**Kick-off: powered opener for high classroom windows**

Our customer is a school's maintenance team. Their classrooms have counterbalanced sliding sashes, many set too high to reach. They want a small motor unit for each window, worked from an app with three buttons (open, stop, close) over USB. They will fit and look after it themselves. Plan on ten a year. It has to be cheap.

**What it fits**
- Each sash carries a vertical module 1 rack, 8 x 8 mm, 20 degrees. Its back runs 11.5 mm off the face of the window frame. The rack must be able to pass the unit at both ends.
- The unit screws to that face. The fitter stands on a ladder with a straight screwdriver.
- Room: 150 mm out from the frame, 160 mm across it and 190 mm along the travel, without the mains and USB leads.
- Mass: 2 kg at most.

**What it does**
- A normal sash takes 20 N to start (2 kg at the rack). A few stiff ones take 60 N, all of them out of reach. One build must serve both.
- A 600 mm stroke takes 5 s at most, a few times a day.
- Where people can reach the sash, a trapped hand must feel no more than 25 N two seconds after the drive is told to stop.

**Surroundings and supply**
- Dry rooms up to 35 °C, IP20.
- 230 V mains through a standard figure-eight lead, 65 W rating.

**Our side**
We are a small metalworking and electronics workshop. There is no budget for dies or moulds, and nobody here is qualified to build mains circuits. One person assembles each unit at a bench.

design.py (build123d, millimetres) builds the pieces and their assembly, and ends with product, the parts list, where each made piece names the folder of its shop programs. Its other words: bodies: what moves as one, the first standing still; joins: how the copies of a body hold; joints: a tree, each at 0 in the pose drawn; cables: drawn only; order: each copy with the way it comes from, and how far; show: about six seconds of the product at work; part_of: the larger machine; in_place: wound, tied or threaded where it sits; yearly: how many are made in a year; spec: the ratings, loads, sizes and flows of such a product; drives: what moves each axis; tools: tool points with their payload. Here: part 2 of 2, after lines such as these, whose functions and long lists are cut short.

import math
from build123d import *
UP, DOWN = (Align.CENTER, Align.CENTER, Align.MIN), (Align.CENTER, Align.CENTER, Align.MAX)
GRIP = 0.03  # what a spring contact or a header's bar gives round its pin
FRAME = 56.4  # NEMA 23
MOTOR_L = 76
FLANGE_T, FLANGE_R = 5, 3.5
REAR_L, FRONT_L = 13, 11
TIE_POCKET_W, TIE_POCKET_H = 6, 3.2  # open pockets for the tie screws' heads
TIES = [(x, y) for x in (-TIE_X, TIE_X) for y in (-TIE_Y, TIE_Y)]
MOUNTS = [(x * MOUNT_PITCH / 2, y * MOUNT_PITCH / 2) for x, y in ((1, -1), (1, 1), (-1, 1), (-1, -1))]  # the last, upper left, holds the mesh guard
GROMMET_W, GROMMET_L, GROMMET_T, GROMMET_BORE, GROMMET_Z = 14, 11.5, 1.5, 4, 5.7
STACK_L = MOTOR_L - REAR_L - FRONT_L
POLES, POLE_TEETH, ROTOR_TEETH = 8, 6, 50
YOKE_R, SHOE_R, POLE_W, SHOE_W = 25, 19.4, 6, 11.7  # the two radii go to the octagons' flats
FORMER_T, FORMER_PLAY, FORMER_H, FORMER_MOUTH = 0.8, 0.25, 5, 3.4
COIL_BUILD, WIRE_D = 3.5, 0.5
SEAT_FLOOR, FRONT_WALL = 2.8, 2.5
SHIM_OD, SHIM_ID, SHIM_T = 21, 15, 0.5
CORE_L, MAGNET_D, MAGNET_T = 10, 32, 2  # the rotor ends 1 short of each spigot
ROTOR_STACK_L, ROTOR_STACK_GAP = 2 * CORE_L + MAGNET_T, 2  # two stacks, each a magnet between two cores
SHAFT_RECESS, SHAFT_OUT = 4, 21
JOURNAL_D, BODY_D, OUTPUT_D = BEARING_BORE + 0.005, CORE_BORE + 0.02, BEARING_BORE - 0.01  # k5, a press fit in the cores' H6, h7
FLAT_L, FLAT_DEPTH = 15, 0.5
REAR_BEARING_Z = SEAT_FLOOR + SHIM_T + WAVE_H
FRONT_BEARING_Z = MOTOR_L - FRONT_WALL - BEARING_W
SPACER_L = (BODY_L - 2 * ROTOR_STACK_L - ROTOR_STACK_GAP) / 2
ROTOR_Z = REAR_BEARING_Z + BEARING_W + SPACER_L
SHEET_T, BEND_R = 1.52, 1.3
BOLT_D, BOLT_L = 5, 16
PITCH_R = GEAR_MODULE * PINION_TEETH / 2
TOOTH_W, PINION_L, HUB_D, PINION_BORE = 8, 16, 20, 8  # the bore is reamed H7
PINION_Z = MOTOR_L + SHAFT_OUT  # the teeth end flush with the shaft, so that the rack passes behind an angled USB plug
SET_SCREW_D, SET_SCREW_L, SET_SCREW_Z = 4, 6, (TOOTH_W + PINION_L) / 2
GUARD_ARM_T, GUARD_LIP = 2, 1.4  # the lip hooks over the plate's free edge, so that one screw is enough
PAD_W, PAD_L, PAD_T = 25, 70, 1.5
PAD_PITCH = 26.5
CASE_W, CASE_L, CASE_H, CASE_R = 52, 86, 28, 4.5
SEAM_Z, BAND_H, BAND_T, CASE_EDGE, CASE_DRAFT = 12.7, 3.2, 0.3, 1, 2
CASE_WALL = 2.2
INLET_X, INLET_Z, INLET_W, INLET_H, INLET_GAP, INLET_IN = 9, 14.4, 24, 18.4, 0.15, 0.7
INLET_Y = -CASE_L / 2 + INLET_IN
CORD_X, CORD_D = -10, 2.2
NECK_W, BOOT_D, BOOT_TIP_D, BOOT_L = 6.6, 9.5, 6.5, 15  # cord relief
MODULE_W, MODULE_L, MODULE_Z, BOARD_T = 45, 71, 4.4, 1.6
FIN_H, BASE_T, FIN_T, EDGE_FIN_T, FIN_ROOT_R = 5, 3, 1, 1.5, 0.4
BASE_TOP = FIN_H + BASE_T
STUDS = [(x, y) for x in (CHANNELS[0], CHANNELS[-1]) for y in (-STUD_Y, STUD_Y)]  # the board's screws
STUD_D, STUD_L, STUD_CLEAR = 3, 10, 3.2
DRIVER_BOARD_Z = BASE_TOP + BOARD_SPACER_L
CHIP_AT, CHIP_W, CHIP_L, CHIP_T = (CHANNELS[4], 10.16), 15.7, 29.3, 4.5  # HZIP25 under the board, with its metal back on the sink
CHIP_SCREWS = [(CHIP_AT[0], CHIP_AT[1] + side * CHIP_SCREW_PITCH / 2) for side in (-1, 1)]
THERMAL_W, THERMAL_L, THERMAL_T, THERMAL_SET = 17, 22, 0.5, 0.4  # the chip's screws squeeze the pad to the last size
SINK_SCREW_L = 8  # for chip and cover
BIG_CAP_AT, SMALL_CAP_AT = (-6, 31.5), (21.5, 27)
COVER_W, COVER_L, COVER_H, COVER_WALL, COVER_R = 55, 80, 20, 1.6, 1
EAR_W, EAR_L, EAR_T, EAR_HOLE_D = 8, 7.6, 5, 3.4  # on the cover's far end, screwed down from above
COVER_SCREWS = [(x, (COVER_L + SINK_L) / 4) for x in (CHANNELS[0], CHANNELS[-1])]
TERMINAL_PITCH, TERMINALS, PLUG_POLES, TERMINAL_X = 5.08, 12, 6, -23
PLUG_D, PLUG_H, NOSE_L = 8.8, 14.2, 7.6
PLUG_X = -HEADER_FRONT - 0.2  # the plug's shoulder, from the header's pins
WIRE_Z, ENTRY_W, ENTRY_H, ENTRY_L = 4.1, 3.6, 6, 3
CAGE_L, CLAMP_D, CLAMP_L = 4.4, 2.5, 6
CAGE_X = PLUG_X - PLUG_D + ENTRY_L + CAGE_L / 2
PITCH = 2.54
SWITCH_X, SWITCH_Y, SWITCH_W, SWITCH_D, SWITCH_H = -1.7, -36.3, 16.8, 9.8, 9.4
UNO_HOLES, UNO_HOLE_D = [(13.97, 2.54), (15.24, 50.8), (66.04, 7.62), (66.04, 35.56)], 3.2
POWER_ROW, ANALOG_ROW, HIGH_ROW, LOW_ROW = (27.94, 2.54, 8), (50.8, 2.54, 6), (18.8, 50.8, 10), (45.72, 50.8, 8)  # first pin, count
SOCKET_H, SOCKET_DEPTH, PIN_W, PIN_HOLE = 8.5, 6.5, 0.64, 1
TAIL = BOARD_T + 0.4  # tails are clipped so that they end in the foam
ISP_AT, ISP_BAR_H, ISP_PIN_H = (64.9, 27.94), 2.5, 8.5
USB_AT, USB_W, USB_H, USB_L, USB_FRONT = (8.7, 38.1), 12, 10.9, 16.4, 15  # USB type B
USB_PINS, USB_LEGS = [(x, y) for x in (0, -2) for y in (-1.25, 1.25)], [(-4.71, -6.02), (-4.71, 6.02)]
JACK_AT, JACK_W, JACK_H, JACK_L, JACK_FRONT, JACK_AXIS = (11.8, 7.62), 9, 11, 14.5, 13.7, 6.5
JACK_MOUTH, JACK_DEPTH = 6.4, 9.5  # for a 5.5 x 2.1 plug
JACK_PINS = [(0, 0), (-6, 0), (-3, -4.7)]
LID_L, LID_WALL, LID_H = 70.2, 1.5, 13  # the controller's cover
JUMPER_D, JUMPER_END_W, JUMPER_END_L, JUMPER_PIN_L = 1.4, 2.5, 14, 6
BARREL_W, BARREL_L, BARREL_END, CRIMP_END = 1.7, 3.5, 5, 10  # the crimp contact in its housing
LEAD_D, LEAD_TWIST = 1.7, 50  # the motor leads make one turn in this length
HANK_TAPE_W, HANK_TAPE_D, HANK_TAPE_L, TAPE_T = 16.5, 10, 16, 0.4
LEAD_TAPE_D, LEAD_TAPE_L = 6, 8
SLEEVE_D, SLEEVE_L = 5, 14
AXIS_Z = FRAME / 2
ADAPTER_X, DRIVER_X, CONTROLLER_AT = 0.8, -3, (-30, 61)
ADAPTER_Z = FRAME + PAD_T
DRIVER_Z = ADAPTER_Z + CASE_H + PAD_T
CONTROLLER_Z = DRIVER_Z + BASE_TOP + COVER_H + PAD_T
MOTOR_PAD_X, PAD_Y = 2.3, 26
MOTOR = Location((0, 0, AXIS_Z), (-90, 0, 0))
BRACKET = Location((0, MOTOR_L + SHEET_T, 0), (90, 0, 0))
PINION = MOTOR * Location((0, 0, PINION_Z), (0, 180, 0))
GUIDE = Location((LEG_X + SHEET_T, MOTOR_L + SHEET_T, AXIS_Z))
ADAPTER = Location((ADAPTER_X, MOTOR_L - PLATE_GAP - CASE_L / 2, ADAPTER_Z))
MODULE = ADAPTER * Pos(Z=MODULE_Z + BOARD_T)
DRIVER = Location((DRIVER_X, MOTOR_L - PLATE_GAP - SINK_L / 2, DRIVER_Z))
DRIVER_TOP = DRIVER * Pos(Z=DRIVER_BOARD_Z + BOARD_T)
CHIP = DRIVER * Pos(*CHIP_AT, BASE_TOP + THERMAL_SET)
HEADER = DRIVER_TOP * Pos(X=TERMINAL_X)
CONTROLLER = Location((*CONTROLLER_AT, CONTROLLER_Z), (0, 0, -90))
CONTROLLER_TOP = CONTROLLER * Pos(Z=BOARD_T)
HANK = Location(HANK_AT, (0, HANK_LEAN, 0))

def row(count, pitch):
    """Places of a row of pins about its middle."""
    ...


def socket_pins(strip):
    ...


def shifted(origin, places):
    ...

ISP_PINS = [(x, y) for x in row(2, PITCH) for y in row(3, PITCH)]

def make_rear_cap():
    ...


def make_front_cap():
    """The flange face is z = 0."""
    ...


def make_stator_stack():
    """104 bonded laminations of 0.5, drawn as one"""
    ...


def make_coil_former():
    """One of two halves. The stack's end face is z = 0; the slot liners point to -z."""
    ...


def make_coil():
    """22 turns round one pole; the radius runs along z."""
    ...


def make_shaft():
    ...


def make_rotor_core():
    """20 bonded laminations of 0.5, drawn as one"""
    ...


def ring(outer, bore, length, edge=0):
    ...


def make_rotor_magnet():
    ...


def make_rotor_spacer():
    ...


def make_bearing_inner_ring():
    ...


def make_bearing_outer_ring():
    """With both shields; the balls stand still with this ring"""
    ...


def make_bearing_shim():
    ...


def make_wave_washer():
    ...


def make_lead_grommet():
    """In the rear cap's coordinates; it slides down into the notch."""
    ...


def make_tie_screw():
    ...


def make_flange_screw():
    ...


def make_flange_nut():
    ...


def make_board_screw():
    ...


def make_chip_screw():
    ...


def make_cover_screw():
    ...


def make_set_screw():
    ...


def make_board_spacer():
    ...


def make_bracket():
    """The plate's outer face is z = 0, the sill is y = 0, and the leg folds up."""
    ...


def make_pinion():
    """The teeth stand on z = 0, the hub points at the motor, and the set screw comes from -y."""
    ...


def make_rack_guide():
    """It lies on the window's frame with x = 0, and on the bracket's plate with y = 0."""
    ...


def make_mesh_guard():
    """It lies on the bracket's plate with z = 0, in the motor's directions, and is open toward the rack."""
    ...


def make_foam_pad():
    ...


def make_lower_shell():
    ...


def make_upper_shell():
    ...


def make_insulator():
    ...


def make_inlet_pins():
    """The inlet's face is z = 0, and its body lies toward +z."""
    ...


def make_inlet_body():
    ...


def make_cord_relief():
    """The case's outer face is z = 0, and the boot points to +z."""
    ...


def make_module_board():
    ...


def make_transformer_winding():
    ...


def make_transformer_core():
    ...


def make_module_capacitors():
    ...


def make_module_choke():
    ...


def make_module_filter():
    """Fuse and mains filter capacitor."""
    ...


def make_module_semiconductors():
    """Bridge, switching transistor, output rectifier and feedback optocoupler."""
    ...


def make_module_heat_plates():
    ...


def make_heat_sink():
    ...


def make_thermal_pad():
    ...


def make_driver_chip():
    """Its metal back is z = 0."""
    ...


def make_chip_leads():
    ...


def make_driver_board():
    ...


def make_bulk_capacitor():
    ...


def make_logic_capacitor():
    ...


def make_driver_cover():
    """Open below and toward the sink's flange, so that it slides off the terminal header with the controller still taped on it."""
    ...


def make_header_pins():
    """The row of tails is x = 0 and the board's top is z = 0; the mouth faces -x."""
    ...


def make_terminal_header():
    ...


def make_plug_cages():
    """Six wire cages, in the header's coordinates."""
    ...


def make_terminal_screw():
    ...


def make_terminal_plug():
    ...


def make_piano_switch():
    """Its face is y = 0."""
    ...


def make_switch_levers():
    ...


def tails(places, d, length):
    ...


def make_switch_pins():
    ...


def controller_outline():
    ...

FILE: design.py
def make_controller_board():
    with BuildPart() as board:
        extrude(controller_outline(), BOARD_T)
        with Locations(*[pin for strip in (POWER_ROW, ANALOG_ROW, HIGH_ROW, LOW_ROW) for pin in socket_pins(strip)], *shifted(ISP_AT, ISP_PINS)):
            Hole(PIN_HOLE / 2)
        for places, d in ((shifted(USB_AT, USB_PINS), 0.92), (shifted(USB_AT, USB_LEGS), 2.33), (shifted(JACK_AT, JACK_PINS), 1.6)):
            with Locations(*places):
                Hole(d / 2)
    return board.part


def socket_strip(count):
    """The first contact is the origin."""
    with BuildPart() as strip:
        with Locations(((count - 1) * PITCH / 2, 0)):
            Box(count * PITCH, 2.5, SOCKET_H, align=UP)
        with Locations(*[(k * PITCH, 0, SOCKET_H) for k in range(count)]):
            Box(PIN_W - GRIP, PIN_W - GRIP, SOCKET_DEPTH, align=DOWN, mode=Mode.SUBTRACT)
            Box(1.3, 1.3, 0.8, align=DOWN, mode=Mode.SUBTRACT)
        add(socket_tails(count), mode=Mode.SUBTRACT)
    return strip.part


def socket_tails(count):
    """Each tail ends in the root of its contact fork, which is barbed into the strip."""
    roots = [(k * PITCH, 0, 0.8) for k in range(count)]
    with BuildPart() as contacts:
        add(tails(roots, 0.7, TAIL + 0.8))
        with Locations(*roots):
            Box(1.4, 1.4, 0.9, align=UP)
    return contacts.part


def make_isp_pins():
    with BuildPart() as pins:
        with Locations(*[(x, y, -TAIL) for x, y in ISP_PINS]):
            Box(PIN_W, PIN_W, TAIL + ISP_PIN_H, align=UP)
    return pins.part


def make_isp_header():
    with BuildPart() as bar:
        with BuildSketch():
            with GridLocations(0, PITCH, 1, 3):
                RectangleRounded(2 * PITCH, PITCH + 0.05, 0.5)
            with Locations(*ISP_PINS):
                Rectangle(PIN_W - GRIP, PIN_W - GRIP, mode=Mode.SUBTRACT)
        extrude(amount=ISP_BAR_H)
    return bar.part


def make_usb_shell():
    """The rear pins are x = 0; the mouth faces -x."""
    back = USB_L - USB_FRONT
    with BuildPart() as shell:
        with Locations((-USB_FRONT, 0)):
            Box(USB_L, USB_W, USB_H, align=(Align.MIN, Align.CENTER, Align.MIN))
        fillet(shell.edges().filter_by(Axis.X).group_by(Axis.Z)[-1], 0.5)
        with Locations((-USB_FRONT, 0, USB_H / 2)):
            Box(USB_L - 0.4, USB_W - 0.8, USB_H - 0.8, align=(Align.MIN, Align.CENTER, Align.CENTER), mode=Mode.SUBTRACT)
        with BuildSketch(Plane.YZ.offset(back)):  # stiffening beads
            with Locations((0, 4.6), (0, 8.8)):
                SlotOverall(7, 1)
        extrude(amount=0.3)
        add(tails([(x, y, 1) for x, y in USB_LEGS], 1.2, TAIL + 1))
        add(tails(USB_PINS, 0.7, TAIL))
    return shell.part


def make_usb_insert():
    with BuildPart() as insert:
        with Locations((0.3 - USB_FRONT, 0, USB_H / 2)):
            Box(USB_L - 0.7, USB_W - 1.4, USB_H - 0.8, align=(Align.MIN, Align.CENTER, Align.CENTER))
        with BuildSketch(Plane.YZ.offset(-USB_FRONT)) as mouth:
            with Locations((0, USB_H / 2)):
                Rectangle(8.45, 7.78)
                chamfer(mouth.vertices().group_by(Axis.Y)[-1], 1.4)
                Rectangle(5.6, 3.2, mode=Mode.SUBTRACT)
        extrude(amount=9, mode=Mode.SUBTRACT)
    return insert.part


def make_power_jack():
    """The rear tail is x = 0; the mouth faces -x."""
    with BuildPart() as jack:
        with BuildSketch(Plane.YZ.offset(-JACK_FRONT)):
            Rectangle(JACK_W, JACK_H, align=(Align.CENTER, Align.MIN))
        extrude(amount=3.5)
        with BuildSketch(Plane.YZ.offset(-JACK_FRONT)):
            Rectangle(JACK_W, JACK_AXIS, align=(Align.CENTER, Align.MIN))
            with Locations((0, JACK_AXIS)):
                Circle(4)
        extrude(amount=JACK_L)
        with Locations(Location((-JACK_FRONT, 0, JACK_AXIS), (0, 90, 0))):
            Cylinder(JACK_MOUTH / 2, JACK_DEPTH, align=UP, mode=Mode.SUBTRACT)
    return jack.part


def make_jack_contacts():
    with BuildPart() as contacts:
        add(tails(JACK_PINS, 1.3, TAIL))
        with Locations(Location((JACK_DEPTH - JACK_FRONT, 0, JACK_AXIS), (0, 90, 0))):
            Cylinder(1, JACK_DEPTH - 1, align=DOWN)
    return contacts.part


def make_controller_cover():
    """In the controller's coordinates, on the board's top. Its pegs press into three of the board's holes; the fourth is too near the DC socket."""
    middle, inside = (POWER_ROW[1] + HIGH_ROW[1]) / 2, HIGH_ROW[1] - POWER_ROW[1] + 2.5 + 0.2
    with BuildPart() as cover:
        with Locations((0, middle, 0)):
            Box(LID_L, inside + 2 * LID_WALL, LID_H, align=(Align.MIN, Align.CENTER, Align.MIN))
        fillet(cover.edges() - cover.edges().group_by(Axis.Z)[0], COVER_R)
        with Locations((LID_WALL, middle, 0)):
            Box(LID_L - 2 * LID_WALL, inside, LID_H - LID_WALL, align=(Align.MIN, Align.CENTER, Align.MIN), mode=Mode.SUBTRACT)
        for place, wide, high in ((USB_AT, USB_W, USB_H), (JACK_AT, JACK_W, JACK_H)):  # open below, so that the cover drops over both
            with Locations((0, place[1], 0)):
                Box(4 * LID_WALL, wide + 0.6, high + 0.3, align=UP, mode=Mode.SUBTRACT)
        with Locations(*[(pin[0], pin[1], SOCKET_H) for pin, _, _ in JUMPERS.values()]):
            Box(JUMPER_END_W + 0.6, JUMPER_END_W + 0.6, LID_H, align=UP, mode=Mode.SUBTRACT)
        with Locations(*[(x, y, LID_H - LID_WALL) for x, y in UNO_HOLES[1:]]):
            Cylinder((UNO_HOLE_D + GRIP) / 2, LID_H - LID_WALL + BOARD_T - 0.2, align=DOWN)
    return cover.part


# ---------------------------------------------------------------- wiring

def make_jumper_housing():
    """Its face is z = 0; the wire leaves at the top."""
    with BuildPart() as housing:
        Box(JUMPER_END_W, JUMPER_END_W, JUMPER_END_L, align=UP)
        with Locations((0, 0, JUMPER_END_L)):
            Box(BARREL_W, BARREL_W, JUMPER_END_L - CRIMP_END, align=DOWN, mode=Mode.SUBTRACT)
        with Locations((JUMPER_END_W / 2, 0, 5)):  # window of the contact's latch
            Box(0.5, 1.4, 3, mode=Mode.SUBTRACT)
        add(make_jumper_pin(), mode=Mode.SUBTRACT)
    return housing.part


def make_jumper_pin():
    with BuildPart() as pin:
        with Locations((0, 0, -JUMPER_PIN_L)):
            Box(PIN_W, PIN_W, JUMPER_PIN_L + CRIMP_END, align=UP)
        with Locations((0, 0, BARREL_END), (0, 0, CRIMP_END)):  # the housing's latch drops in between the barrel and the crimp
            Box(BARREL_W, BARREL_W, BARREL_L, align=DOWN)
    return pin.part


def make_hank_tape():
    with BuildPart() as tape:
        with BuildSketch():
            RectangleRounded(HANK_TAPE_W, HANK_TAPE_D, CORD_D / 2 + TAPE_T)
            RectangleRounded(HANK_TAPE_W - 2 * TAPE_T, HANK_TAPE_D - 2 * TAPE_T, CORD_D / 2, mode=Mode.SUBTRACT)
        extrude(amount=HANK_TAPE_L / 2, both=True)
    return tape.part


def make_lead_tape():
    return ring(LEAD_TAPE_D, LEAD_TAPE_D - 3 * TAPE_T, LEAD_TAPE_L)


def make_joint_sleeve():
    with BuildPart() as sleeve:
        Cylinder(SLEEVE_D / 2, SLEEVE_L, align=UP)
        fillet(sleeve.edges().filter_by(GeomType.CIRCLE), 1)
        Hole(CORD_D / 2)
    return sleeve.part


def at(frame, *point):
    return (frame * Pos(*point)).position


def toward(frame, *way):
    return at(frame, *way) - frame.position


def pole(number, out=0, up=0):
    """A point before a terminal's clamp. From the near end: ENA-, ENA+, DIR-, DIR+, PUL-, PUL+, A+, A-, B-, B+, GND, VCC."""
    return at(HEADER, PLUG_X - PLUG_D + ENTRY_L - out, row(TERMINALS, TERMINAL_PITCH)[number - 1], WIRE_Z + up)


def cable(d, finish, stations):
    """A cable through the stations, on arcs from each to the next. A station is a point, or an Axis that also sets the direction."""
    points = [p.position if isinstance(p, Axis) else Vector(p) for p in stations]
    steps = [b - a for a, b in zip(points, points[1:])]
    ways = [steps[0], *[a.normalized() * b.length + b.normalized() * a.length for a, b in zip(steps, steps[1:])], steps[-1]]
    ways = [p.direction if isinstance(p, Axis) else way for p, way in zip(stations, ways)]
    return {"d": d, "finish": finish, "through": [["frame", [round(v, 2) for v in p], [round(v, 3) for v in way.normalized()]] for p, way in zip(points, ways)]}


# Jumpers: the controller's pin, the driver's terminal, and the arch between them
JUMPERS = {
    "#f08040 plastic": (socket_pins(POWER_ROW)[4], 6, [(-24.5, 23.5, 149), (-20, 24, 155), (-19.5, 24.5, 161), (-26, 25, 164.5), (-36, 25, 163), (-57, 25, 152), (-72, 25, 137), (-78, 25, 121), (-74, 25, 109)]),  # 5 V
    "#138a6b plastic": (socket_pins(HIGH_ROW)[8], 5, [(19.5, 22, 151), (14, 22, 159), (2, 21.5, 163.5), (-14, 21, 164), (-39, 21, 159), (-61, 21, 144), (-76, 21, 128), (-82, 20, 111), (-76, 20, 101), (-68, 20, 102.5)]),  # D9, step
    "#1d3f94 plastic": (socket_pins(HIGH_ROW)[9], 3, [(20.5, 18.5, 151), (15.5, 18, 159), (4, 17, 164), (-11, 16, 165), (-35, 15, 157), (-59, 14, 146), (-72, 13, 134), (-77, 12, 120), (-72, 10.5, 108.5)]),  # D8, direction
}
JUMPER_ENDS = [(CONTROLLER_TOP * Pos(*pin, SOCKET_H), Location(pole(number, 2), (0, -90, 0))) for pin, number, _ in JUMPERS.values()]


def jumper(finish, arch, first, last):
    straight = (CRIMP_END, JUMPER_END_L - 2, JUMPER_END_L + 0.5)
    return cable(JUMPER_D, finish, [*[at(first, 0, 0, z) for z in straight], *arch, *[at(last, 0, 0, z) for z in straight[::-1]]])


def common_link():
    """Takes 5 V on from PUL+ to DIR+."""
    middle = pole(5, ENTRY_L + 1, 2.2)
    bow = [middle + Vector(-math.sin(a), math.cos(a), 0) * TERMINAL_PITCH for a in map(math.radians, range(0, 181, 45))]
    return cable(1, "#f08040 plastic", [pole(6, 0, 2.2), pole(6, 2, 2.2), *bow, pole(4, 2, 2.2), pole(4, 0, 2.2)])


LEAD_EXIT = at(MOTOR, -FRAME / 2 - GROMMET_T, 0, GROMMET_Z)
LEAD_WAY = Edge.make_spline([LEAD_EXIT, (-40, 7, 29.5), (-50, 11, 30), (-60, 17, 30), (-66, 26, 31.5), (-63, 33, 36), (-56, 36, 45), (-53, 37, 56), (-53.5, 38, 70), (-53.5, 38, 84)], tangents=[(-1, 0, 0), (0, 0, 1)])
LEAD_TAPES = [Plane(LEAD_WAY @ s, z_dir=LEAD_WAY % s).location * Pos(Z=-LEAD_TAPE_L / 2) for s in (0.3, 0.62)]


def motor_lead(finish, clock, terminal):
    """From a coil's end turn, through the grommet, along the twisted bundle, to its terminal. clock: its place in the bundle."""
    lay = LEAD_D * 0.72
    side, high = lay * math.cos(math.radians(clock)), GROMMET_Z + lay * math.sin(math.radians(clock))
    way, coil_r, coil_z = math.copysign(1, side), (YOKE_R + SHOE_R) / 2, REAR_L - FORMER_T - COIL_BUILD - LEAD_D / 2
    round_cap = lambda angle, r, z: at(MOTOR, -r * math.cos(math.radians(angle)), way * r * math.sin(math.radians(angle)), z)
    inside = [round_cap(45, coil_r, coil_z), round_cap(33, 19.8, high)] if high > GROMMET_Z else [round_cap(90, coil_r, coil_z), round_cap(68, 21, high + 1), round_cap(48, 19.6, high), round_cap(33, 19.3, high)]
    points = [*inside, *[at(MOTOR, -out, side + way * off, high) for out, off in ((17.7, 6.4), (19, 3.2), (21.2, 1), (24.3, 0), (FRAME / 2 - 1, 0))]]
    across, count = toward(MOTOR, 0, 1, 0), 20
    for k in range(count + 1):
        along = LEAD_WAY % (k / count)
        across = (across - along * across.dot(along)).normalized()
        turn = math.radians(clock + 360 * LEAD_WAY.length * max(k - 0.5, 0) / count / LEAD_TWIST)
        points.append(LEAD_WAY @ (k / count) + (across * math.cos(turn) - along.cross(across) * math.sin(turn)) * lay)
    rise = [pole(terminal, 11.5, -8) + Vector(0, (38 - pole(terminal).Y) * 0.15, 0), pole(terminal, 9.3, -2.2), pole(terminal, 4), pole(terminal, 2), pole(terminal)]
    return cable(LEAD_D, finish, points + rise)


def coil_link(first, last, r, lift):
    """The winding wire on its way from one coil of a phase to the next, over the front end turns"""
    top, count = REAR_L + STACK_L + FORMER_T + COIL_BUILD + WIRE_D / 2, abs(last - first) // 15
    angles = [math.radians(first + (last - first) * k / count) for k in range(count + 1)]
    return cable(WIRE_D, "copper", [at(MOTOR, r * math.cos(a), r * math.sin(a), top + (lift if 0 < k < count else 0)) for k, a in enumerate(angles)])


# The hank, turn by turn: depth in the tape, then the lower and the upper loop as (across, along, depth, radius)
HANK_TURNS = [
    (2.4, (-3.5, -22, 10, 8), (6, 29.5, 11, 8.5)),
    (2.4, (3, -40.5, 2, 11), (4, 38.5, 4, 10.5)),
    (2.4, (-1.7, -30, 7, 8.5), (2, 29.5, 1, 11.5)),
    (-2.4, (-1.2, -36, -1, 9), (-2.8, 38, -3, 9)),
    (-2.4, (-2, -44, -2, 8), (0.4, 24, -7, 9)),
    (-2.4, (-1, -27, -6, 9), None),
]
SLEEVE = Plane((-69, 46, 116), z_dir=(13, 5, -3.5)).location


def output_core(side, tail, terminal):
    """One core of the adapter's twin cord: from the module, out through the bracket, round the hank, to its terminal."""
    beside = side * CORD_D / 2
    inside = [(CASE_L / 2 - 14.5, MODULE_Z + BOARD_T), (CASE_L / 2 - 10.5, SEAM_Z - 2.2), (CASE_L / 2 - 4.2, SEAM_Z), (CASE_L / 2, SEAM_Z), (CASE_L / 2 + BOOT_L - 3, SEAM_Z), (CASE_L / 2 + BOOT_L + 1, SEAM_Z)]
    points = [at(ADAPTER, CORD_X + beside, y, z) for y, z in inside]
    points += [(-13 + beside, 100 + beside, 69), (-23, 102 + beside, 65), (-31 - beside, 92, 61), (-37 - beside, 65, 58), (-44 - beside, 42, 65), (-51, 26 + beside, 76), (-58, 15 + beside, 75)]
    for k, (depth, lower, upper) in enumerate(HANK_TURNS):
        for way, loop in ((-1, lower), (1, upper)):
            slot = -way * (0.5 + k % 3) * (HANK_TAPE_W - 2 * TAPE_T - CORD_D) / 5
            points += [at(HANK, slot, depth + beside, way * z) for z in (-HANK_TAPE_L / 2 - 1, 0, HANK_TAPE_L / 2 + 1)]
            if loop:
                x, z, y, r = loop
                points += [Axis((x - way * r * math.cos(a), y + beside, z + way * r * math.sin(a)), (way * math.sin(a), 0, way * math.cos(a))).located(HANK) for a in map(math.radians, range(0, 181, 60))]
    points += [(-71.3, 7 + beside, 77), (-81.5, 12 + beside, 78.5), (-90, 18, 68 + beside), (-92 - beside, 28, 64), (-84, 35 + beside, 69), (-77, 38 + beside, 80)]
    return cable(CORD_D, "black plastic", [*points, *tail, Axis(pole(terminal, 2.5), (1, 0, 0)), pole(terminal)])


if __name__ == "__main__":
    stack_middle = MOTOR * Pos(Z=REAR_L + STACK_L / 2)
    coil, former, core, magnet, spacer = make_coil(), make_coil_former(), make_rotor_core(), make_rotor_magnet(), make_rotor_spacer()
    inner_ring, outer_ring, pad = make_bearing_inner_ring(), make_bearing_outer_ring(), make_foam_pad()
    tie_screw, flange_screw, flange_nut = make_tie_screw(), make_flange_screw(), make_flange_nut()
    board_spacer, board_screw, chip_screw, cover_screw = make_board_spacer(), make_board_screw(), make_chip_screw(), make_cover_screw()
    plug, cages, terminal_screw = make_terminal_plug(), make_plug_cages(), make_terminal_screw()
    housing, pin, lead_tape = make_jumper_housing(), make_jumper_pin(), make_lead_tape()
    strip_8, tails_8 = socket_strip(8), socket_tails(8)
    second_stack = ROTOR_STACK_L + ROTOR_STACK_GAP
    cores = [(0, 0), (CORE_L + MAGNET_T, 1), (second_stack, 1), (second_stack + CORE_L + MAGNET_T, 0)]  # place along the shaft, half teeth of offset
    bearings = [MOTOR * Pos(Z=z) for z in (REAR_BEARING_Z, FRONT_BEARING_Z)]
    inlet = ADAPTER * Location((INLET_X, INLET_Y, INLET_Z), (-90, 0, 0))
    plugs = [HEADER * Pos(Y=y) for y in row(2, PLUG_POLES * TERMINAL_PITCH)]
    switch = DRIVER_TOP * Pos(SWITCH_X, SWITCH_Y)
    pads = [(MOTOR_PAD_X, ADAPTER_Z), *[(ADAPTER_X + x, DRIVER_Z) for x in row(2, PAD_W + 0.5)], *[(DRIVER_X + x, CONTROLLER_Z) for x in row(2, PAD_PITCH)]]
    ends = [end for pair in JUMPER_ENDS for end in pair]
    assembly = Compound(children=[
        BRACKET * make_bracket(),  # Bracket-1
        MOTOR * make_rear_cap(),  # Rear cap-1
        MOTOR * Pos(Z=MOTOR_L) * make_front_cap(),  # Front cap-1
        MOTOR * Pos(Z=REAR_L) * make_stator_stack(),  # Stator stack-1
        *[stack_middle * Rot(X=a) * Pos(Z=STACK_L / 2) * former for a in (180, 0)],  # Coil former
        *[stack_middle * Rot(Z=k * 360 / POLES) * Location(((YOKE_R + SHOE_R) / 2, 0, 0), (0, 90, 0)) * coil for k in range(POLES)],  # Coil
        MOTOR * Pos(Z=SHAFT_RECESS) * make_shaft(),  # Shaft-1
        *[MOTOR * Location((0, 0, ROTOR_Z + z), (0, 0, half * 180 / ROTOR_TEETH)) * core for z, half in cores],  # Rotor core
        *[MOTOR * Pos(Z=ROTOR_Z + CORE_L + z) * magnet for z in (0, second_stack)],  # Rotor magnet
        *[MOTOR * Pos(Z=ROTOR_Z + z) * spacer for z in (-SPACER_L, second_stack + ROTOR_STACK_L)],  # Rotor spacer
        *[place * inner_ring for place in bearings],  # Bearing inner ring
        *[place * outer_ring for place in bearings],  # Bearing outer ring
        MOTOR * Pos(Z=SEAT_FLOOR) * make_bearing_shim(),  # Bearing shim-1
        MOTOR * Pos(Z=SEAT_FLOOR + SHIM_T) * make_wave_washer(),  # Wave washer-1
        MOTOR * make_lead_grommet(),  # Lead grommet-1
        *[MOTOR * Pos(x, y, MOTOR_L - TIE_POCKET_H) * tie_screw for x, y in TIES],  # Tie screw
        *[MOTOR * Location((x, y, MOTOR_L - FLANGE_T), (180, 0, 0)) * flange_screw for x, y in MOUNTS],  # Flange screw
        *[MOTOR * Pos(*MOUNTS[k], MOTOR_L + SHEET_T + under) * flange_nut for k, under in ((2, 0), (3, GUARD_ARM_T))],  # Flange nut
        GUIDE * make_rack_guide(),  # Rack guide-1
        PINION * make_pinion(),  # Pinion-1
        PINION * Location((0, FLAT_DEPTH - OUTPUT_D / 2 - SET_SCREW_L, SET_SCREW_Z), (90, 0, 0)) * make_set_screw(),  # Set screw-1
        MOTOR * Pos(Z=MOTOR_L + SHEET_T) * make_mesh_guard(),  # Mesh guard-1
        *[Pos(x, PAD_Y, z - PAD_T) * pad for x, z in pads],  # Foam pad
        ADAPTER * make_lower_shell(),  # Lower shell-1
        ADAPTER * make_upper_shell(),  # Upper shell-1
        ADAPTER * Pos(Z=CASE_WALL) * make_insulator(),  # Insulator-1
        inlet * make_inlet_body(),  # Inlet body-1
        inlet * make_inlet_pins(),  # Inlet pins-1
        ADAPTER * Location((CORD_X, CASE_L / 2, SEAM_Z), (-90, 0, 0)) * make_cord_relief(),  # Cord relief-1
        MODULE * make_module_board(),  # Module board-1
        MODULE * make_transformer_core(),  # Transformer core-1
        MODULE * make_transformer_winding(),  # Transformer winding-1
        MODULE * make_module_capacitors(),  # Module capacitors-1
        MODULE * make_module_choke(),  # Module choke-1
        MODULE * make_module_filter(),  # Module filter-1
        MODULE * make_module_semiconductors(),  # Module semiconductors-1
        MODULE * make_module_heat_plates(),  # Module heat plates-1
        DRIVER * make_heat_sink(),  # Heat sink-1
        DRIVER * Pos(*CHIP_AT, BASE_TOP) * make_thermal_pad(),  # Thermal pad-1
        *[DRIVER * Pos(x, y, BASE_TOP) * board_spacer for x, y in STUDS],  # Board spacer
        DRIVER * Pos(Z=DRIVER_BOARD_Z) * make_driver_board(),  # Driver board-1
        CHIP * make_driver_chip(),  # Driver chip-1
        CHIP * make_chip_leads(),  # Chip leads-1
        *[DRIVER * Pos(x, y, BASE_TOP + THERMAL_SET + CHIP_T) * chip_screw for x, y in CHIP_SCREWS],  # Chip screw
        DRIVER_TOP * Pos(*BIG_CAP_AT) * make_bulk_capacitor(),  # Bulk capacitor-1
        DRIVER_TOP * Location(SMALL_CAP_AT, -90) * make_logic_capacitor(),  # Logic capacitor-1
        HEADER * make_terminal_header(),  # Terminal header-1
        HEADER * make_header_pins(),  # Header pins-1
        switch * make_piano_switch(),  # Piano switch-1
        switch * make_switch_levers(),  # Switch levers-1
        switch * make_switch_pins(),  # Switch pins-1
        *[DRIVER_TOP * Pos(x, y) * board_screw for x, y in STUDS],  # Board screw
        DRIVER * Pos(Z=BASE_TOP) * make_driver_cover(),  # Driver cover-1
        *[DRIVER * Pos(x, y, BASE_TOP + EAR_T) * cover_screw for x, y in COVER_SCREWS],  # Cover screw
        *[place * plug for place in plugs],  # Terminal plug
        *[place * cages for place in plugs],  # Plug cages
        *[HEADER * Pos(CAGE_X, y, WIRE_Z + PIN_W / 2 + CLAMP_L) * terminal_screw for y in row(TERMINALS, TERMINAL_PITCH)],  # Terminal screw
        CONTROLLER * make_controller_board(),  # Controller board-1
        *[CONTROLLER_TOP * Pos(*strip[:2]) * strip_8 for strip in (POWER_ROW, LOW_ROW)],  # Eight-way socket
        *[CONTROLLER_TOP * Pos(*strip[:2]) * tails_8 for strip in (POWER_ROW, LOW_ROW)],  # Eight-way contacts
        CONTROLLER_TOP * Pos(*ANALOG_ROW[:2]) * socket_strip(6),  # Six-way socket-1
        CONTROLLER_TOP * Pos(*ANALOG_ROW[:2]) * socket_tails(6),  # Six-way contacts-1
        CONTROLLER_TOP * Pos(*HIGH_ROW[:2]) * socket_strip(10),  # Ten-way socket-1
        CONTROLLER_TOP * Pos(*HIGH_ROW[:2]) * socket_tails(10),  # Ten-way contacts-1
        CONTROLLER_TOP * Pos(*ISP_AT) * make_isp_header(),  # ISP header-1
        CONTROLLER_TOP * Pos(*ISP_AT) * make_isp_pins(),  # ISP pins-1
        CONTROLLER_TOP * Pos(*USB_AT) * make_usb_shell(),  # USB shell-1
        CONTROLLER_TOP * Pos(*USB_AT) * make_usb_insert(),  # USB insert-1
        CONTROLLER_TOP * Pos(*JACK_AT) * make_power_jack(),  # Power jack-1
        CONTROLLER_TOP * Pos(*JACK_AT) * make_jack_contacts(),  # Jack contacts-1
        CONTROLLER_TOP * make_controller_cover(),  # Controller cover-1
        *[end * housing for end in ends],  # Jumper housing
        *[end * pin for end in ends],  # Jumper pin
        HANK * make_hank_tape(),  # Hank tape-1
        *[place * lead_tape for place in LEAD_TAPES],  # Lead tape
        SLEEVE * make_joint_sleeve(),  # Joint sleeve-1
    ])


def copies(name, *numbers):
    return [f"{name}-{k}" for k in numbers]


def made(folder, material, finish):
    return {"folder": folder, "material": material, "finish": finish}


def bought(name, material, finish, grams, **more):
    return {"bought": name, "material": material, "finish": finish, "grams": grams, **more}


def put(names, way, travel):
    return {"put": names, "from": way, "travel": travel}


def thread(male, start, end, x=0, y=0, d=3, pitch=0.5):
    return {"male": male, "d": d, "pitch": pitch, "from": [x, y, start], "to": [x, y, end]}


NEAR, FAR, LEFT, ABOVE, BELOW = [0, -1, 0], [0, 1, 0], [-1, 0, 0], [0, 0, 1], [0, 0, -1]
MESH_AT = [PITCH_R, PINION_Z - TOOTH_W / 2, AXIS_Z]
STEPPER = "hybrid stepper motor NEMA 23 x 76, 1.8 degrees, 2.8 A, 1.1 ohm, 1.9 N m, D shaft 8 x 21, four leads"
MAINS_ADAPTER = "desktop power supply adapter 100 to 240 V to 19 V, 3.4 A, 65 W, class II, sealed, with fuse, IEC 60320 C8 inlet and output cord"
BRIDGE = "stepper driver chip TB6600HG, HZIP25 with a metal back, 42 V 4.5 A, losing 7 W"
SWITCH = "piano DIP switch, 6 ways, 2.54 mm pitch"
TERMINAL_HEADER = "pluggable terminal block header, 12 poles, 5.08 mm, angled, 300 V 12 A"
TERMINAL_PLUG = "pluggable screw terminal block plug, 6 poles, 5.08 mm, 300 V 12 A"
JUMPER_END = "crimp pin 0.64 mm in a single 2.54 mm housing"
SOCKET = "socket strip with short tails, {} ways, 2.54 mm pitch"
ISP = "programming header with short tails, 6 pins, 2.54 mm pitch"
USB = "USB type B socket, angled, for boards"
JACK = "DC socket 5.5 x 2.1, angled, for boards"
ROTOR_PARTS = ["Shaft-1", *copies("Rotor core", 1, 2, 3, 4), *copies("Rotor magnet", 1, 2), *copies("Rotor spacer", 1, 2), *copies("Bearing inner ring", 1, 2)]
STATOR_PARTS = ["Rear cap-1", "Front cap-1", "Stator stack-1", *copies("Coil former", 1, 2), *copies("Coil", *range(1, POLES + 1)), *copies("Bearing outer ring", 1, 2),
                "Bearing shim-1", "Wave washer-1", "Lead grommet-1", *copies("Tie screw", 1, 2, 3, 4)]
ADAPTER_PARTS = [f"{name}-1" for name in ("Lower shell", "Upper shell", "Insulator", "Inlet body", "Inlet pins", "Cord relief", "Module board", "Transformer core", "Transformer winding",
                                          "Module capacitors", "Module choke", "Module filter", "Module semiconductors", "Module heat plates")]
CONNECTORS = [("Eight-way socket-1", "Eight-way contacts-1"), ("Eight-way socket-2", "Eight-way contacts-2"), ("Six-way socket-1", "Six-way contacts-1"), ("Ten-way socket-1", "Ten-way contacts-1"),
              ("ISP header-1", "ISP pins-1"), ("USB insert-1", "USB shell-1"), ("Power jack-1", "Jack contacts-1")]

product = {
    "name": "Stepper window opener",
    "yearly": 10,
    "part_of": "sliding window, whose sash carries the module 1 rack",  # it stands by itself until the fitter screws guide and bracket to the frame
    # A connector's contacts are separate conductors, but are listed as one piece
    "pieces": {
        "Bracket": made("bracket", "steel DC01", "zinc steel"),
        "Rear cap": bought(STEPPER, "die-cast aluminium", "aluminium", 58),
        "Front cap": bought(STEPPER, "die-cast aluminium", "aluminium", 66),
        "Stator stack": bought(STEPPER, "electrical steel M400-50A", "black paint", 470),
        "Coil former": bought(STEPPER, "PA6-GF30", "white plastic", 7.7),
        "Coil": bought(STEPPER, "copper", "copper", 5.5),
        "Shaft": bought(STEPPER, "stainless steel 303", "stainless steel", 49),
        "Rotor core": bought(STEPPER, "electrical steel M400-50A", "bright steel", 63),
        "Rotor magnet": bought(STEPPER, "neodymium", "nickel", 11),
        "Rotor spacer": bought(STEPPER, "acetal (POM)", "white plastic", 0.26),
        "Bearing inner ring": bought(STEPPER, "bearing steel 100Cr6", "bright steel", 3.4),
        "Bearing outer ring": bought(STEPPER, "bearing steel 100Cr6", "bright steel", 8.8),
        "Bearing shim": bought(STEPPER, "steel strip, cold rolled", "steel", 0.67),
        "Wave washer": bought(STEPPER, "spring steel", "bright steel", 0.28, flexible=True),
        "Lead grommet": bought(STEPPER, "rubber", "black rubber", 0.5),
        "Tie screw": bought(STEPPER, "steel", "zinc steel", 4.3),
        "Flange screw": {"bought": f"ISO4762 M{BOLT_D}x{BOLT_L}"},
        "Flange nut": {"bought": f"ISO7040 M{BOLT_D}"},
        "Rack guide": made("rack_guide", "aluminium 6061-T6", "aluminium"),
        "Pinion": made("pinion", "steel C45", "blackened steel"),
        "Set screw": {"bought": f"ISO4026 M{SET_SCREW_D}x{SET_SCREW_L}"},
        "Mesh guard": made("mesh_guard", "PA12", "black plastic"),
        "Foam pad": made("foam_pad", "foam", "white foam"),
        "Lower shell": bought(MAINS_ADAPTER, "PC V0", "black plastic", 18.5),
        "Upper shell": bought(MAINS_ADAPTER, "PC V0", "black plastic", 20),
        "Insulator": bought(MAINS_ADAPTER, "PET", "white plastic", 2.2),
        "Inlet body": bought(MAINS_ADAPTER, "PBT-GF30 V0", "black plastic", 4),
        "Inlet pins": bought(MAINS_ADAPTER, "brass", "nickel", 1.4),
        "Cord relief": bought(MAINS_ADAPTER, "TPE", "black rubber", 1),
        "Module board": bought(MAINS_ADAPTER, "FR4", "#c9a45c plastic", 12),
        "Transformer core": bought(MAINS_ADAPTER, "ferrite", "dark grey paint", 17),
        "Transformer winding": bought(MAINS_ADAPTER, "copper", "yellow plastic", 16),
        "Module capacitors": bought(MAINS_ADAPTER, "aluminium", "black plastic", 11),
        "Module choke": bought(MAINS_ADAPTER, "copper", "copper", 5),
        "Module filter": bought(MAINS_ADAPTER, "PBT-GF30 V0", "#7d8fa8 plastic", 3),
        "Module semiconductors": bought(MAINS_ADAPTER, "epoxy", "black plastic", 6),
        "Module heat plates": bought(MAINS_ADAPTER, "aluminium", "aluminium", 7),
        "Heat sink": {**made("heat_sink", "aluminium 6063-T6", "black anodised"), "threads": [thread(False, FIN_H, BASE_TOP, x, y) for x, y in STUDS + CHIP_SCREWS + COVER_SCREWS]},
        "Thermal pad": made("thermal_pad", "silicone", "grey rubber"),
        "Board spacer": bought("aluminium round spacer M3 x 5, plain, outside 6", "aluminium", "aluminium", 0.27),

        "Driver board": made("driver_board", "FR4", "green plastic"),
        "Driver chip": bought(BRIDGE, "copper slug in epoxy", "black plastic", 7),
        "Chip leads": bought(BRIDGE, "copper, tinned", "tin", 0.6),
        "Chip screw": {"bought": f"ISO7045 M{STUD_D}x{SINK_SCREW_L}"},
        "Bulk capacitor": bought("electrolytic capacitor 330 uF 50 V, 10 x 20", "tinned copper leads", "#155a66 plastic", 2.3),
        "Logic capacitor": bought("electrolytic capacitor 47 uF 50 V, 6.3 x 11", "tinned copper leads", "#2f3a1c plastic", 0.5),
        "Terminal header": bought(TERMINAL_HEADER, "PA6 V0", "#7fb073 plastic", 3.5),
        "Header pins": bought(TERMINAL_HEADER, "brass, tinned", "tin", 1.4),
        "Piano switch": bought(SWITCH, "PBT-GF30", "#d0243a plastic", 1.6),
        "Switch levers": bought(SWITCH, "acetal (POM)", "white plastic", 0.1),
        "Switch pins": bought(SWITCH, "phosphor bronze", "tin", 0.1),
        "Board screw": {"bought": f"ISO7045 M{STUD_D}x{STUD_L}"},
        "Driver cover": made("driver_cover", "PA12", "black plastic"),
        "Cover screw": {"bought": f"ISO7045 M{STUD_D}x{SINK_SCREW_L}"},
        "Terminal plug": bought(TERMINAL_PLUG, "PA6 V0", "#7fb073 plastic", 4.5),
        "Plug cages": bought(TERMINAL_PLUG, "brass", "nickel", 3.5, threads=[thread(False, WIRE_Z + ENTRY_H / 2, WIRE_Z + 1.3, CAGE_X, y, CLAMP_D, 0.45) for y in row(PLUG_POLES, TERMINAL_PITCH)]),
        "Terminal screw": bought(TERMINAL_PLUG, "steel", "zinc steel", 0.37, threads=[thread(True, 0, -CLAMP_L, d=CLAMP_D, pitch=0.45)]),
        "Controller board": made("controller_board", "FR4", "#1c5a96 plastic"),
        "Eight-way socket": bought(SOCKET.format(8), "PBT-GF30", "black plastic", 0.6),
        "Eight-way contacts": bought(SOCKET.format(8), "phosphor bronze", "gold", 0.1),
        "Six-way socket": bought(SOCKET.format(6), "PBT-GF30", "black plastic", 0.45),
        "Six-way contacts": bought(SOCKET.format(6), "phosphor bronze", "gold", 0.07),
        "Ten-way socket": bought(SOCKET.format(10), "PBT-GF30", "black plastic", 0.75),
        "Ten-way contacts": bought(SOCKET.format(10), "phosphor bronze", "gold", 0.12),
        "ISP header": bought(ISP, "PBT-GF30", "black plastic", 0.15),
        "ISP pins": bought(ISP, "brass", "nickel", 0.2),
        "USB shell": bought(USB, "brass", "nickel", 2.4),
        "USB insert": bought(USB, "PBT-GF30", "white plastic", 1.6),
        "Power jack": bought(JACK, "PBT-GF30", "black plastic", 1.2),
        "Jack contacts": bought(JACK, "brass", "nickel", 0.3),
        "Controller cover": made("controller_cover", "PA12", "black plastic"),
        "Jumper housing": bought(JUMPER_END, "PA6", "black plastic", 0.08),
        "Jumper pin": bought(JUMPER_END, "brass", "tin", 0.06),
        "Hank tape": bought("PVC insulating tape 18 mm, black", "PVC", "black plastic", 0.5, flexible=True),
        "Lead tape": bought("PVC insulating tape 8 mm, yellow", "PVC", "#d2b02a plastic", 0.1, flexible=True),
        "Joint sleeve": bought("PVC insulating tape 14 mm, black", "PVC", "black plastic", 0.3, flexible=True),
    },
    "bodies": {
        "frame": ["Bracket-1"],
        "rotor": [*ROTOR_PARTS, "Pinion-1", "Set screw-1"],
    },
    "joins": [
        # The foam tape holds by its own adhesive faces
        ["Foam pad-1", "Stator stack-1", "glue"], ["Foam pad-1", "Lower shell-1", "glue"],
        *[[name, other, "glue"] for name in copies("Foam pad", 2, 3) for other in ("Upper shell-1", "Heat sink-1")],
        *[[name, other, "glue"] for name in copies("Foam pad", 4, 5) for other in ("Driver cover-1", "Controller board-1")],
        ["Thermal pad-1", "Heat sink-1", "glue"],  # it clings by its tack until the chip is screwed down
        *[[f"{name}-1", "Driver board-1", "solder"] for name in ("Chip leads", "Bulk capacitor", "Logic capacitor", "Header pins", "Switch pins")],
        *[[metal, "Controller board-1", "solder"] for _, metal in CONNECTORS],
        ["ISP header-1", "ISP pins-1", "press"],
        ["Controller cover-1", "Controller board-1", "press"],
        # Plugs and jumpers are gripped by spring contacts and pull out by hand
        *[[name, "Header pins-1", "press"] for name in copies("Terminal plug", 1, 2)],
        ["Jumper pin-1", "Eight-way socket-1", "press"], *[[name, "Ten-way socket-1", "press"] for name in copies("Jumper pin", 3, 5)],
    ],
    "joints": [{"name": "shaft", "type": "hinge", "on": "frame", "moves": "rotor", "at": [0, MOTOR_L, AXIS_Z], "axis": [0, 1, 0]}],
    # 1.9 N m holding at 2.8 A in both phases gives 1.7 at the driver's 3.5 A sine peak; half of that when running, to 300 rpm
    "drives": [{"joint": "shaft", "by": ["Stator stack-1", "Rotor core-1"], "rated": 0.85, "peak": 1.7, "speed": 1800, "brake": False}],
    "tools": [{"on": "Pinion-1", "at": MESH_AT, "payload_kg": 2}],  # the 20 N that start a sash; a turn moves it 75
    # Mains, 100 to 240 V, 1.5 A: the adapter's C8 inlet and fuse. Class II, no earth.
    # Motor rail, 19 V, 3.4 A: adapter, twin cord, terminals VCC and GND, polarity diodes, TB6600HG. A suppressor diode holds it to 26 V when the sash drives the motor.
    # Motor: phase A red and blue, phase B green and yellow, four coils in series in each, from the TB6600HG, which bears 4.5 A.
    # Levers 4 to 6 down give 1.2 A, 24 N running and 49 N at a stall; all up give 3.5 A, the drive's rating, 71 N running and 142 N at a stall.
    # Driver logic, 5 V, 20 mA: 78L05 from the motor rail.
    # The rail gives 50 W at rated torque and full speed. One second after the last step, at either level of D9, the current falls to 30%: 2 W and 43 N at most, 15 N as set.
    # Controller, 5 V, 0.5 A: USB socket, which has 21 of room for an angled plug. Orange takes 5 V to PUL+ and DIR+; D9 (green) steps and D8 (blue) sets the direction.
    # There is no brake, encoder, limit switch or stop button: the mains plug cuts the drive, and levers 4 to 6 limit its force.
    # The wires end at their clamps' mouths; their stripped ends, which lie under the screws, aren't drawn
    "cables": [
        *[jumper(finish, arch, *pair) for (finish, (_, _, arch)), pair in zip(JUMPERS.items(), JUMPER_ENDS)],
        common_link(),
        motor_lead("#c8283c plastic", 315, 7), motor_lead("#2458a8 plastic", 225, 8), motor_lead("#138a6b plastic", 45, 9), motor_lead("#d2b02a plastic", 135, 10),
        coil_link(90, 0, 22.6, 0.5), coil_link(0, -180, 21.2, 0.8), coil_link(180, 270, 22.6, 0.5),  # phase A
        *[coil_link(a, a - 90, 23.6, 1.1) for a in (135, 45, -45)],  # phase B
        output_core(-1, [(-74, 40, 94), (-71, 44, 104), (-62, 48, 106)], 11),
        output_core(1, [(-78, 40, 96), (-79, 42, 108), *[Axis((0, 0, z), (0, 0, 1)).located(SLEEVE) for z in (0, SLEEVE_L)]], 12),
    ],
    "order": [
        {"put": ["Bracket-1"]},
        put(STATOR_PARTS + ROTOR_PARTS, NEAR, 130),
        put(["Rack guide-1"], FAR, 25),
        put(copies("Flange screw", 1, 2, 3), NEAR, 115),  # with thread lock in the guide
        put(["Flange nut-1"], FAR, 25),
        put(["Pinion-1"], FAR, 35),
        put(["Set screw-1"], ABOVE, 15),  # on the flat, with thread lock
        put(["Mesh guard-1"], FAR, 35),
        put(["Flange screw-4"], NEAR, 115),
        put(["Flange nut-2"], FAR, 25),
        put(["Foam pad-1"], ABOVE, 45),
        put(ADAPTER_PARTS, ABOVE, 45),
        put(copies("Foam pad", 2, 3), ABOVE, 15),
        {"group": "driver", "steps": [
            {"put": ["Heat sink-1"]},
            put(copies("Board spacer", 1, 2, 3, 4), ABOVE, 30),
            put(["Thermal pad-1"], ABOVE, 30),
            {"group": "driver card", "steps": [
                {"put": ["Driver board-1"]},
                put(["Driver chip-1", "Chip leads-1"], BELOW, 10),  # soldered in a jig that sets its height
                put(["Bulk capacitor-1"], ABOVE, 10), put(["Logic capacitor-1"], ABOVE, 10),
                put(["Terminal header-1", "Header pins-1"], ABOVE, 15),
                put(["Piano switch-1", "Switch levers-1", "Switch pins-1"], ABOVE, 15),
            ]},
            put(["@driver card"], ABOVE, 30),
            put(copies("Chip screw", 1, 2), ABOVE, 25),  # with thread lock
            put(copies("Board screw", 1, 2, 3, 4), ABOVE, 25),  # with thread lock
            {"put": ["Driver cover-1"], "path": [[-8, 0, 0], [0, 0, 25]]},
            put(copies("Cover screw", 1, 2), ABOVE, 25),
            *[put([f"Terminal plug-{k + 1}", f"Plug cages-{k + 1}", *copies("Terminal screw", *range(k * PLUG_POLES + 1, (k + 1) * PLUG_POLES + 1))], LEFT, 15) for k in (0, 1)],
        ]},
        put(["@driver"], ABOVE, 15),
        put(copies("Foam pad", 4, 5), ABOVE, 10),
        {"group": "controller", "steps": [{"put": ["Controller board-1"]}, *[put(list(pair), ABOVE, 15) for pair in CONNECTORS], put(["Controller cover-1"], ABOVE, 15)]},
        put(["@controller"], ABOVE, 10),
        *[put([f"Jumper housing-{k}", f"Jumper pin-{k}"], ABOVE if k % 2 else LEFT, 15) for k in range(1, 7)],
        {"put": ["Hank tape-1", "Lead tape-1", "Lead tape-2", "Joint sleeve-1"], "in_place": "wound"},
    ],
    "show": [{"move": {"shaft": 540}, "seconds": 2}, {"move": {"shaft": 540}, "seconds": 0.5}, {"move": {"shaft": 810}, "seconds": 1}, {"move": {"shaft": 0}, "seconds": 2.5}],
    "spec": {
        "grams": 1670,
        "volts": 230, "watts": 65,  # the adapter's rating; it takes 100 to 240 V
        "ip": 20,
        "mates": [["Front cap-1", "NEMA 23"]],
        "loads": [
            {"joint": "shaft", "newton_metres": 1.7},
            {"on": "Pinion-1", "newtons": 151, "way": [-0.34, 0, -0.94], "at": MESH_AT},  # the rack's tooth at a stall on full current, along the line of action
            {"on": "Inlet body-1", "newtons": 60, "way": FAR},  # the mains plug
        ],
    },
}
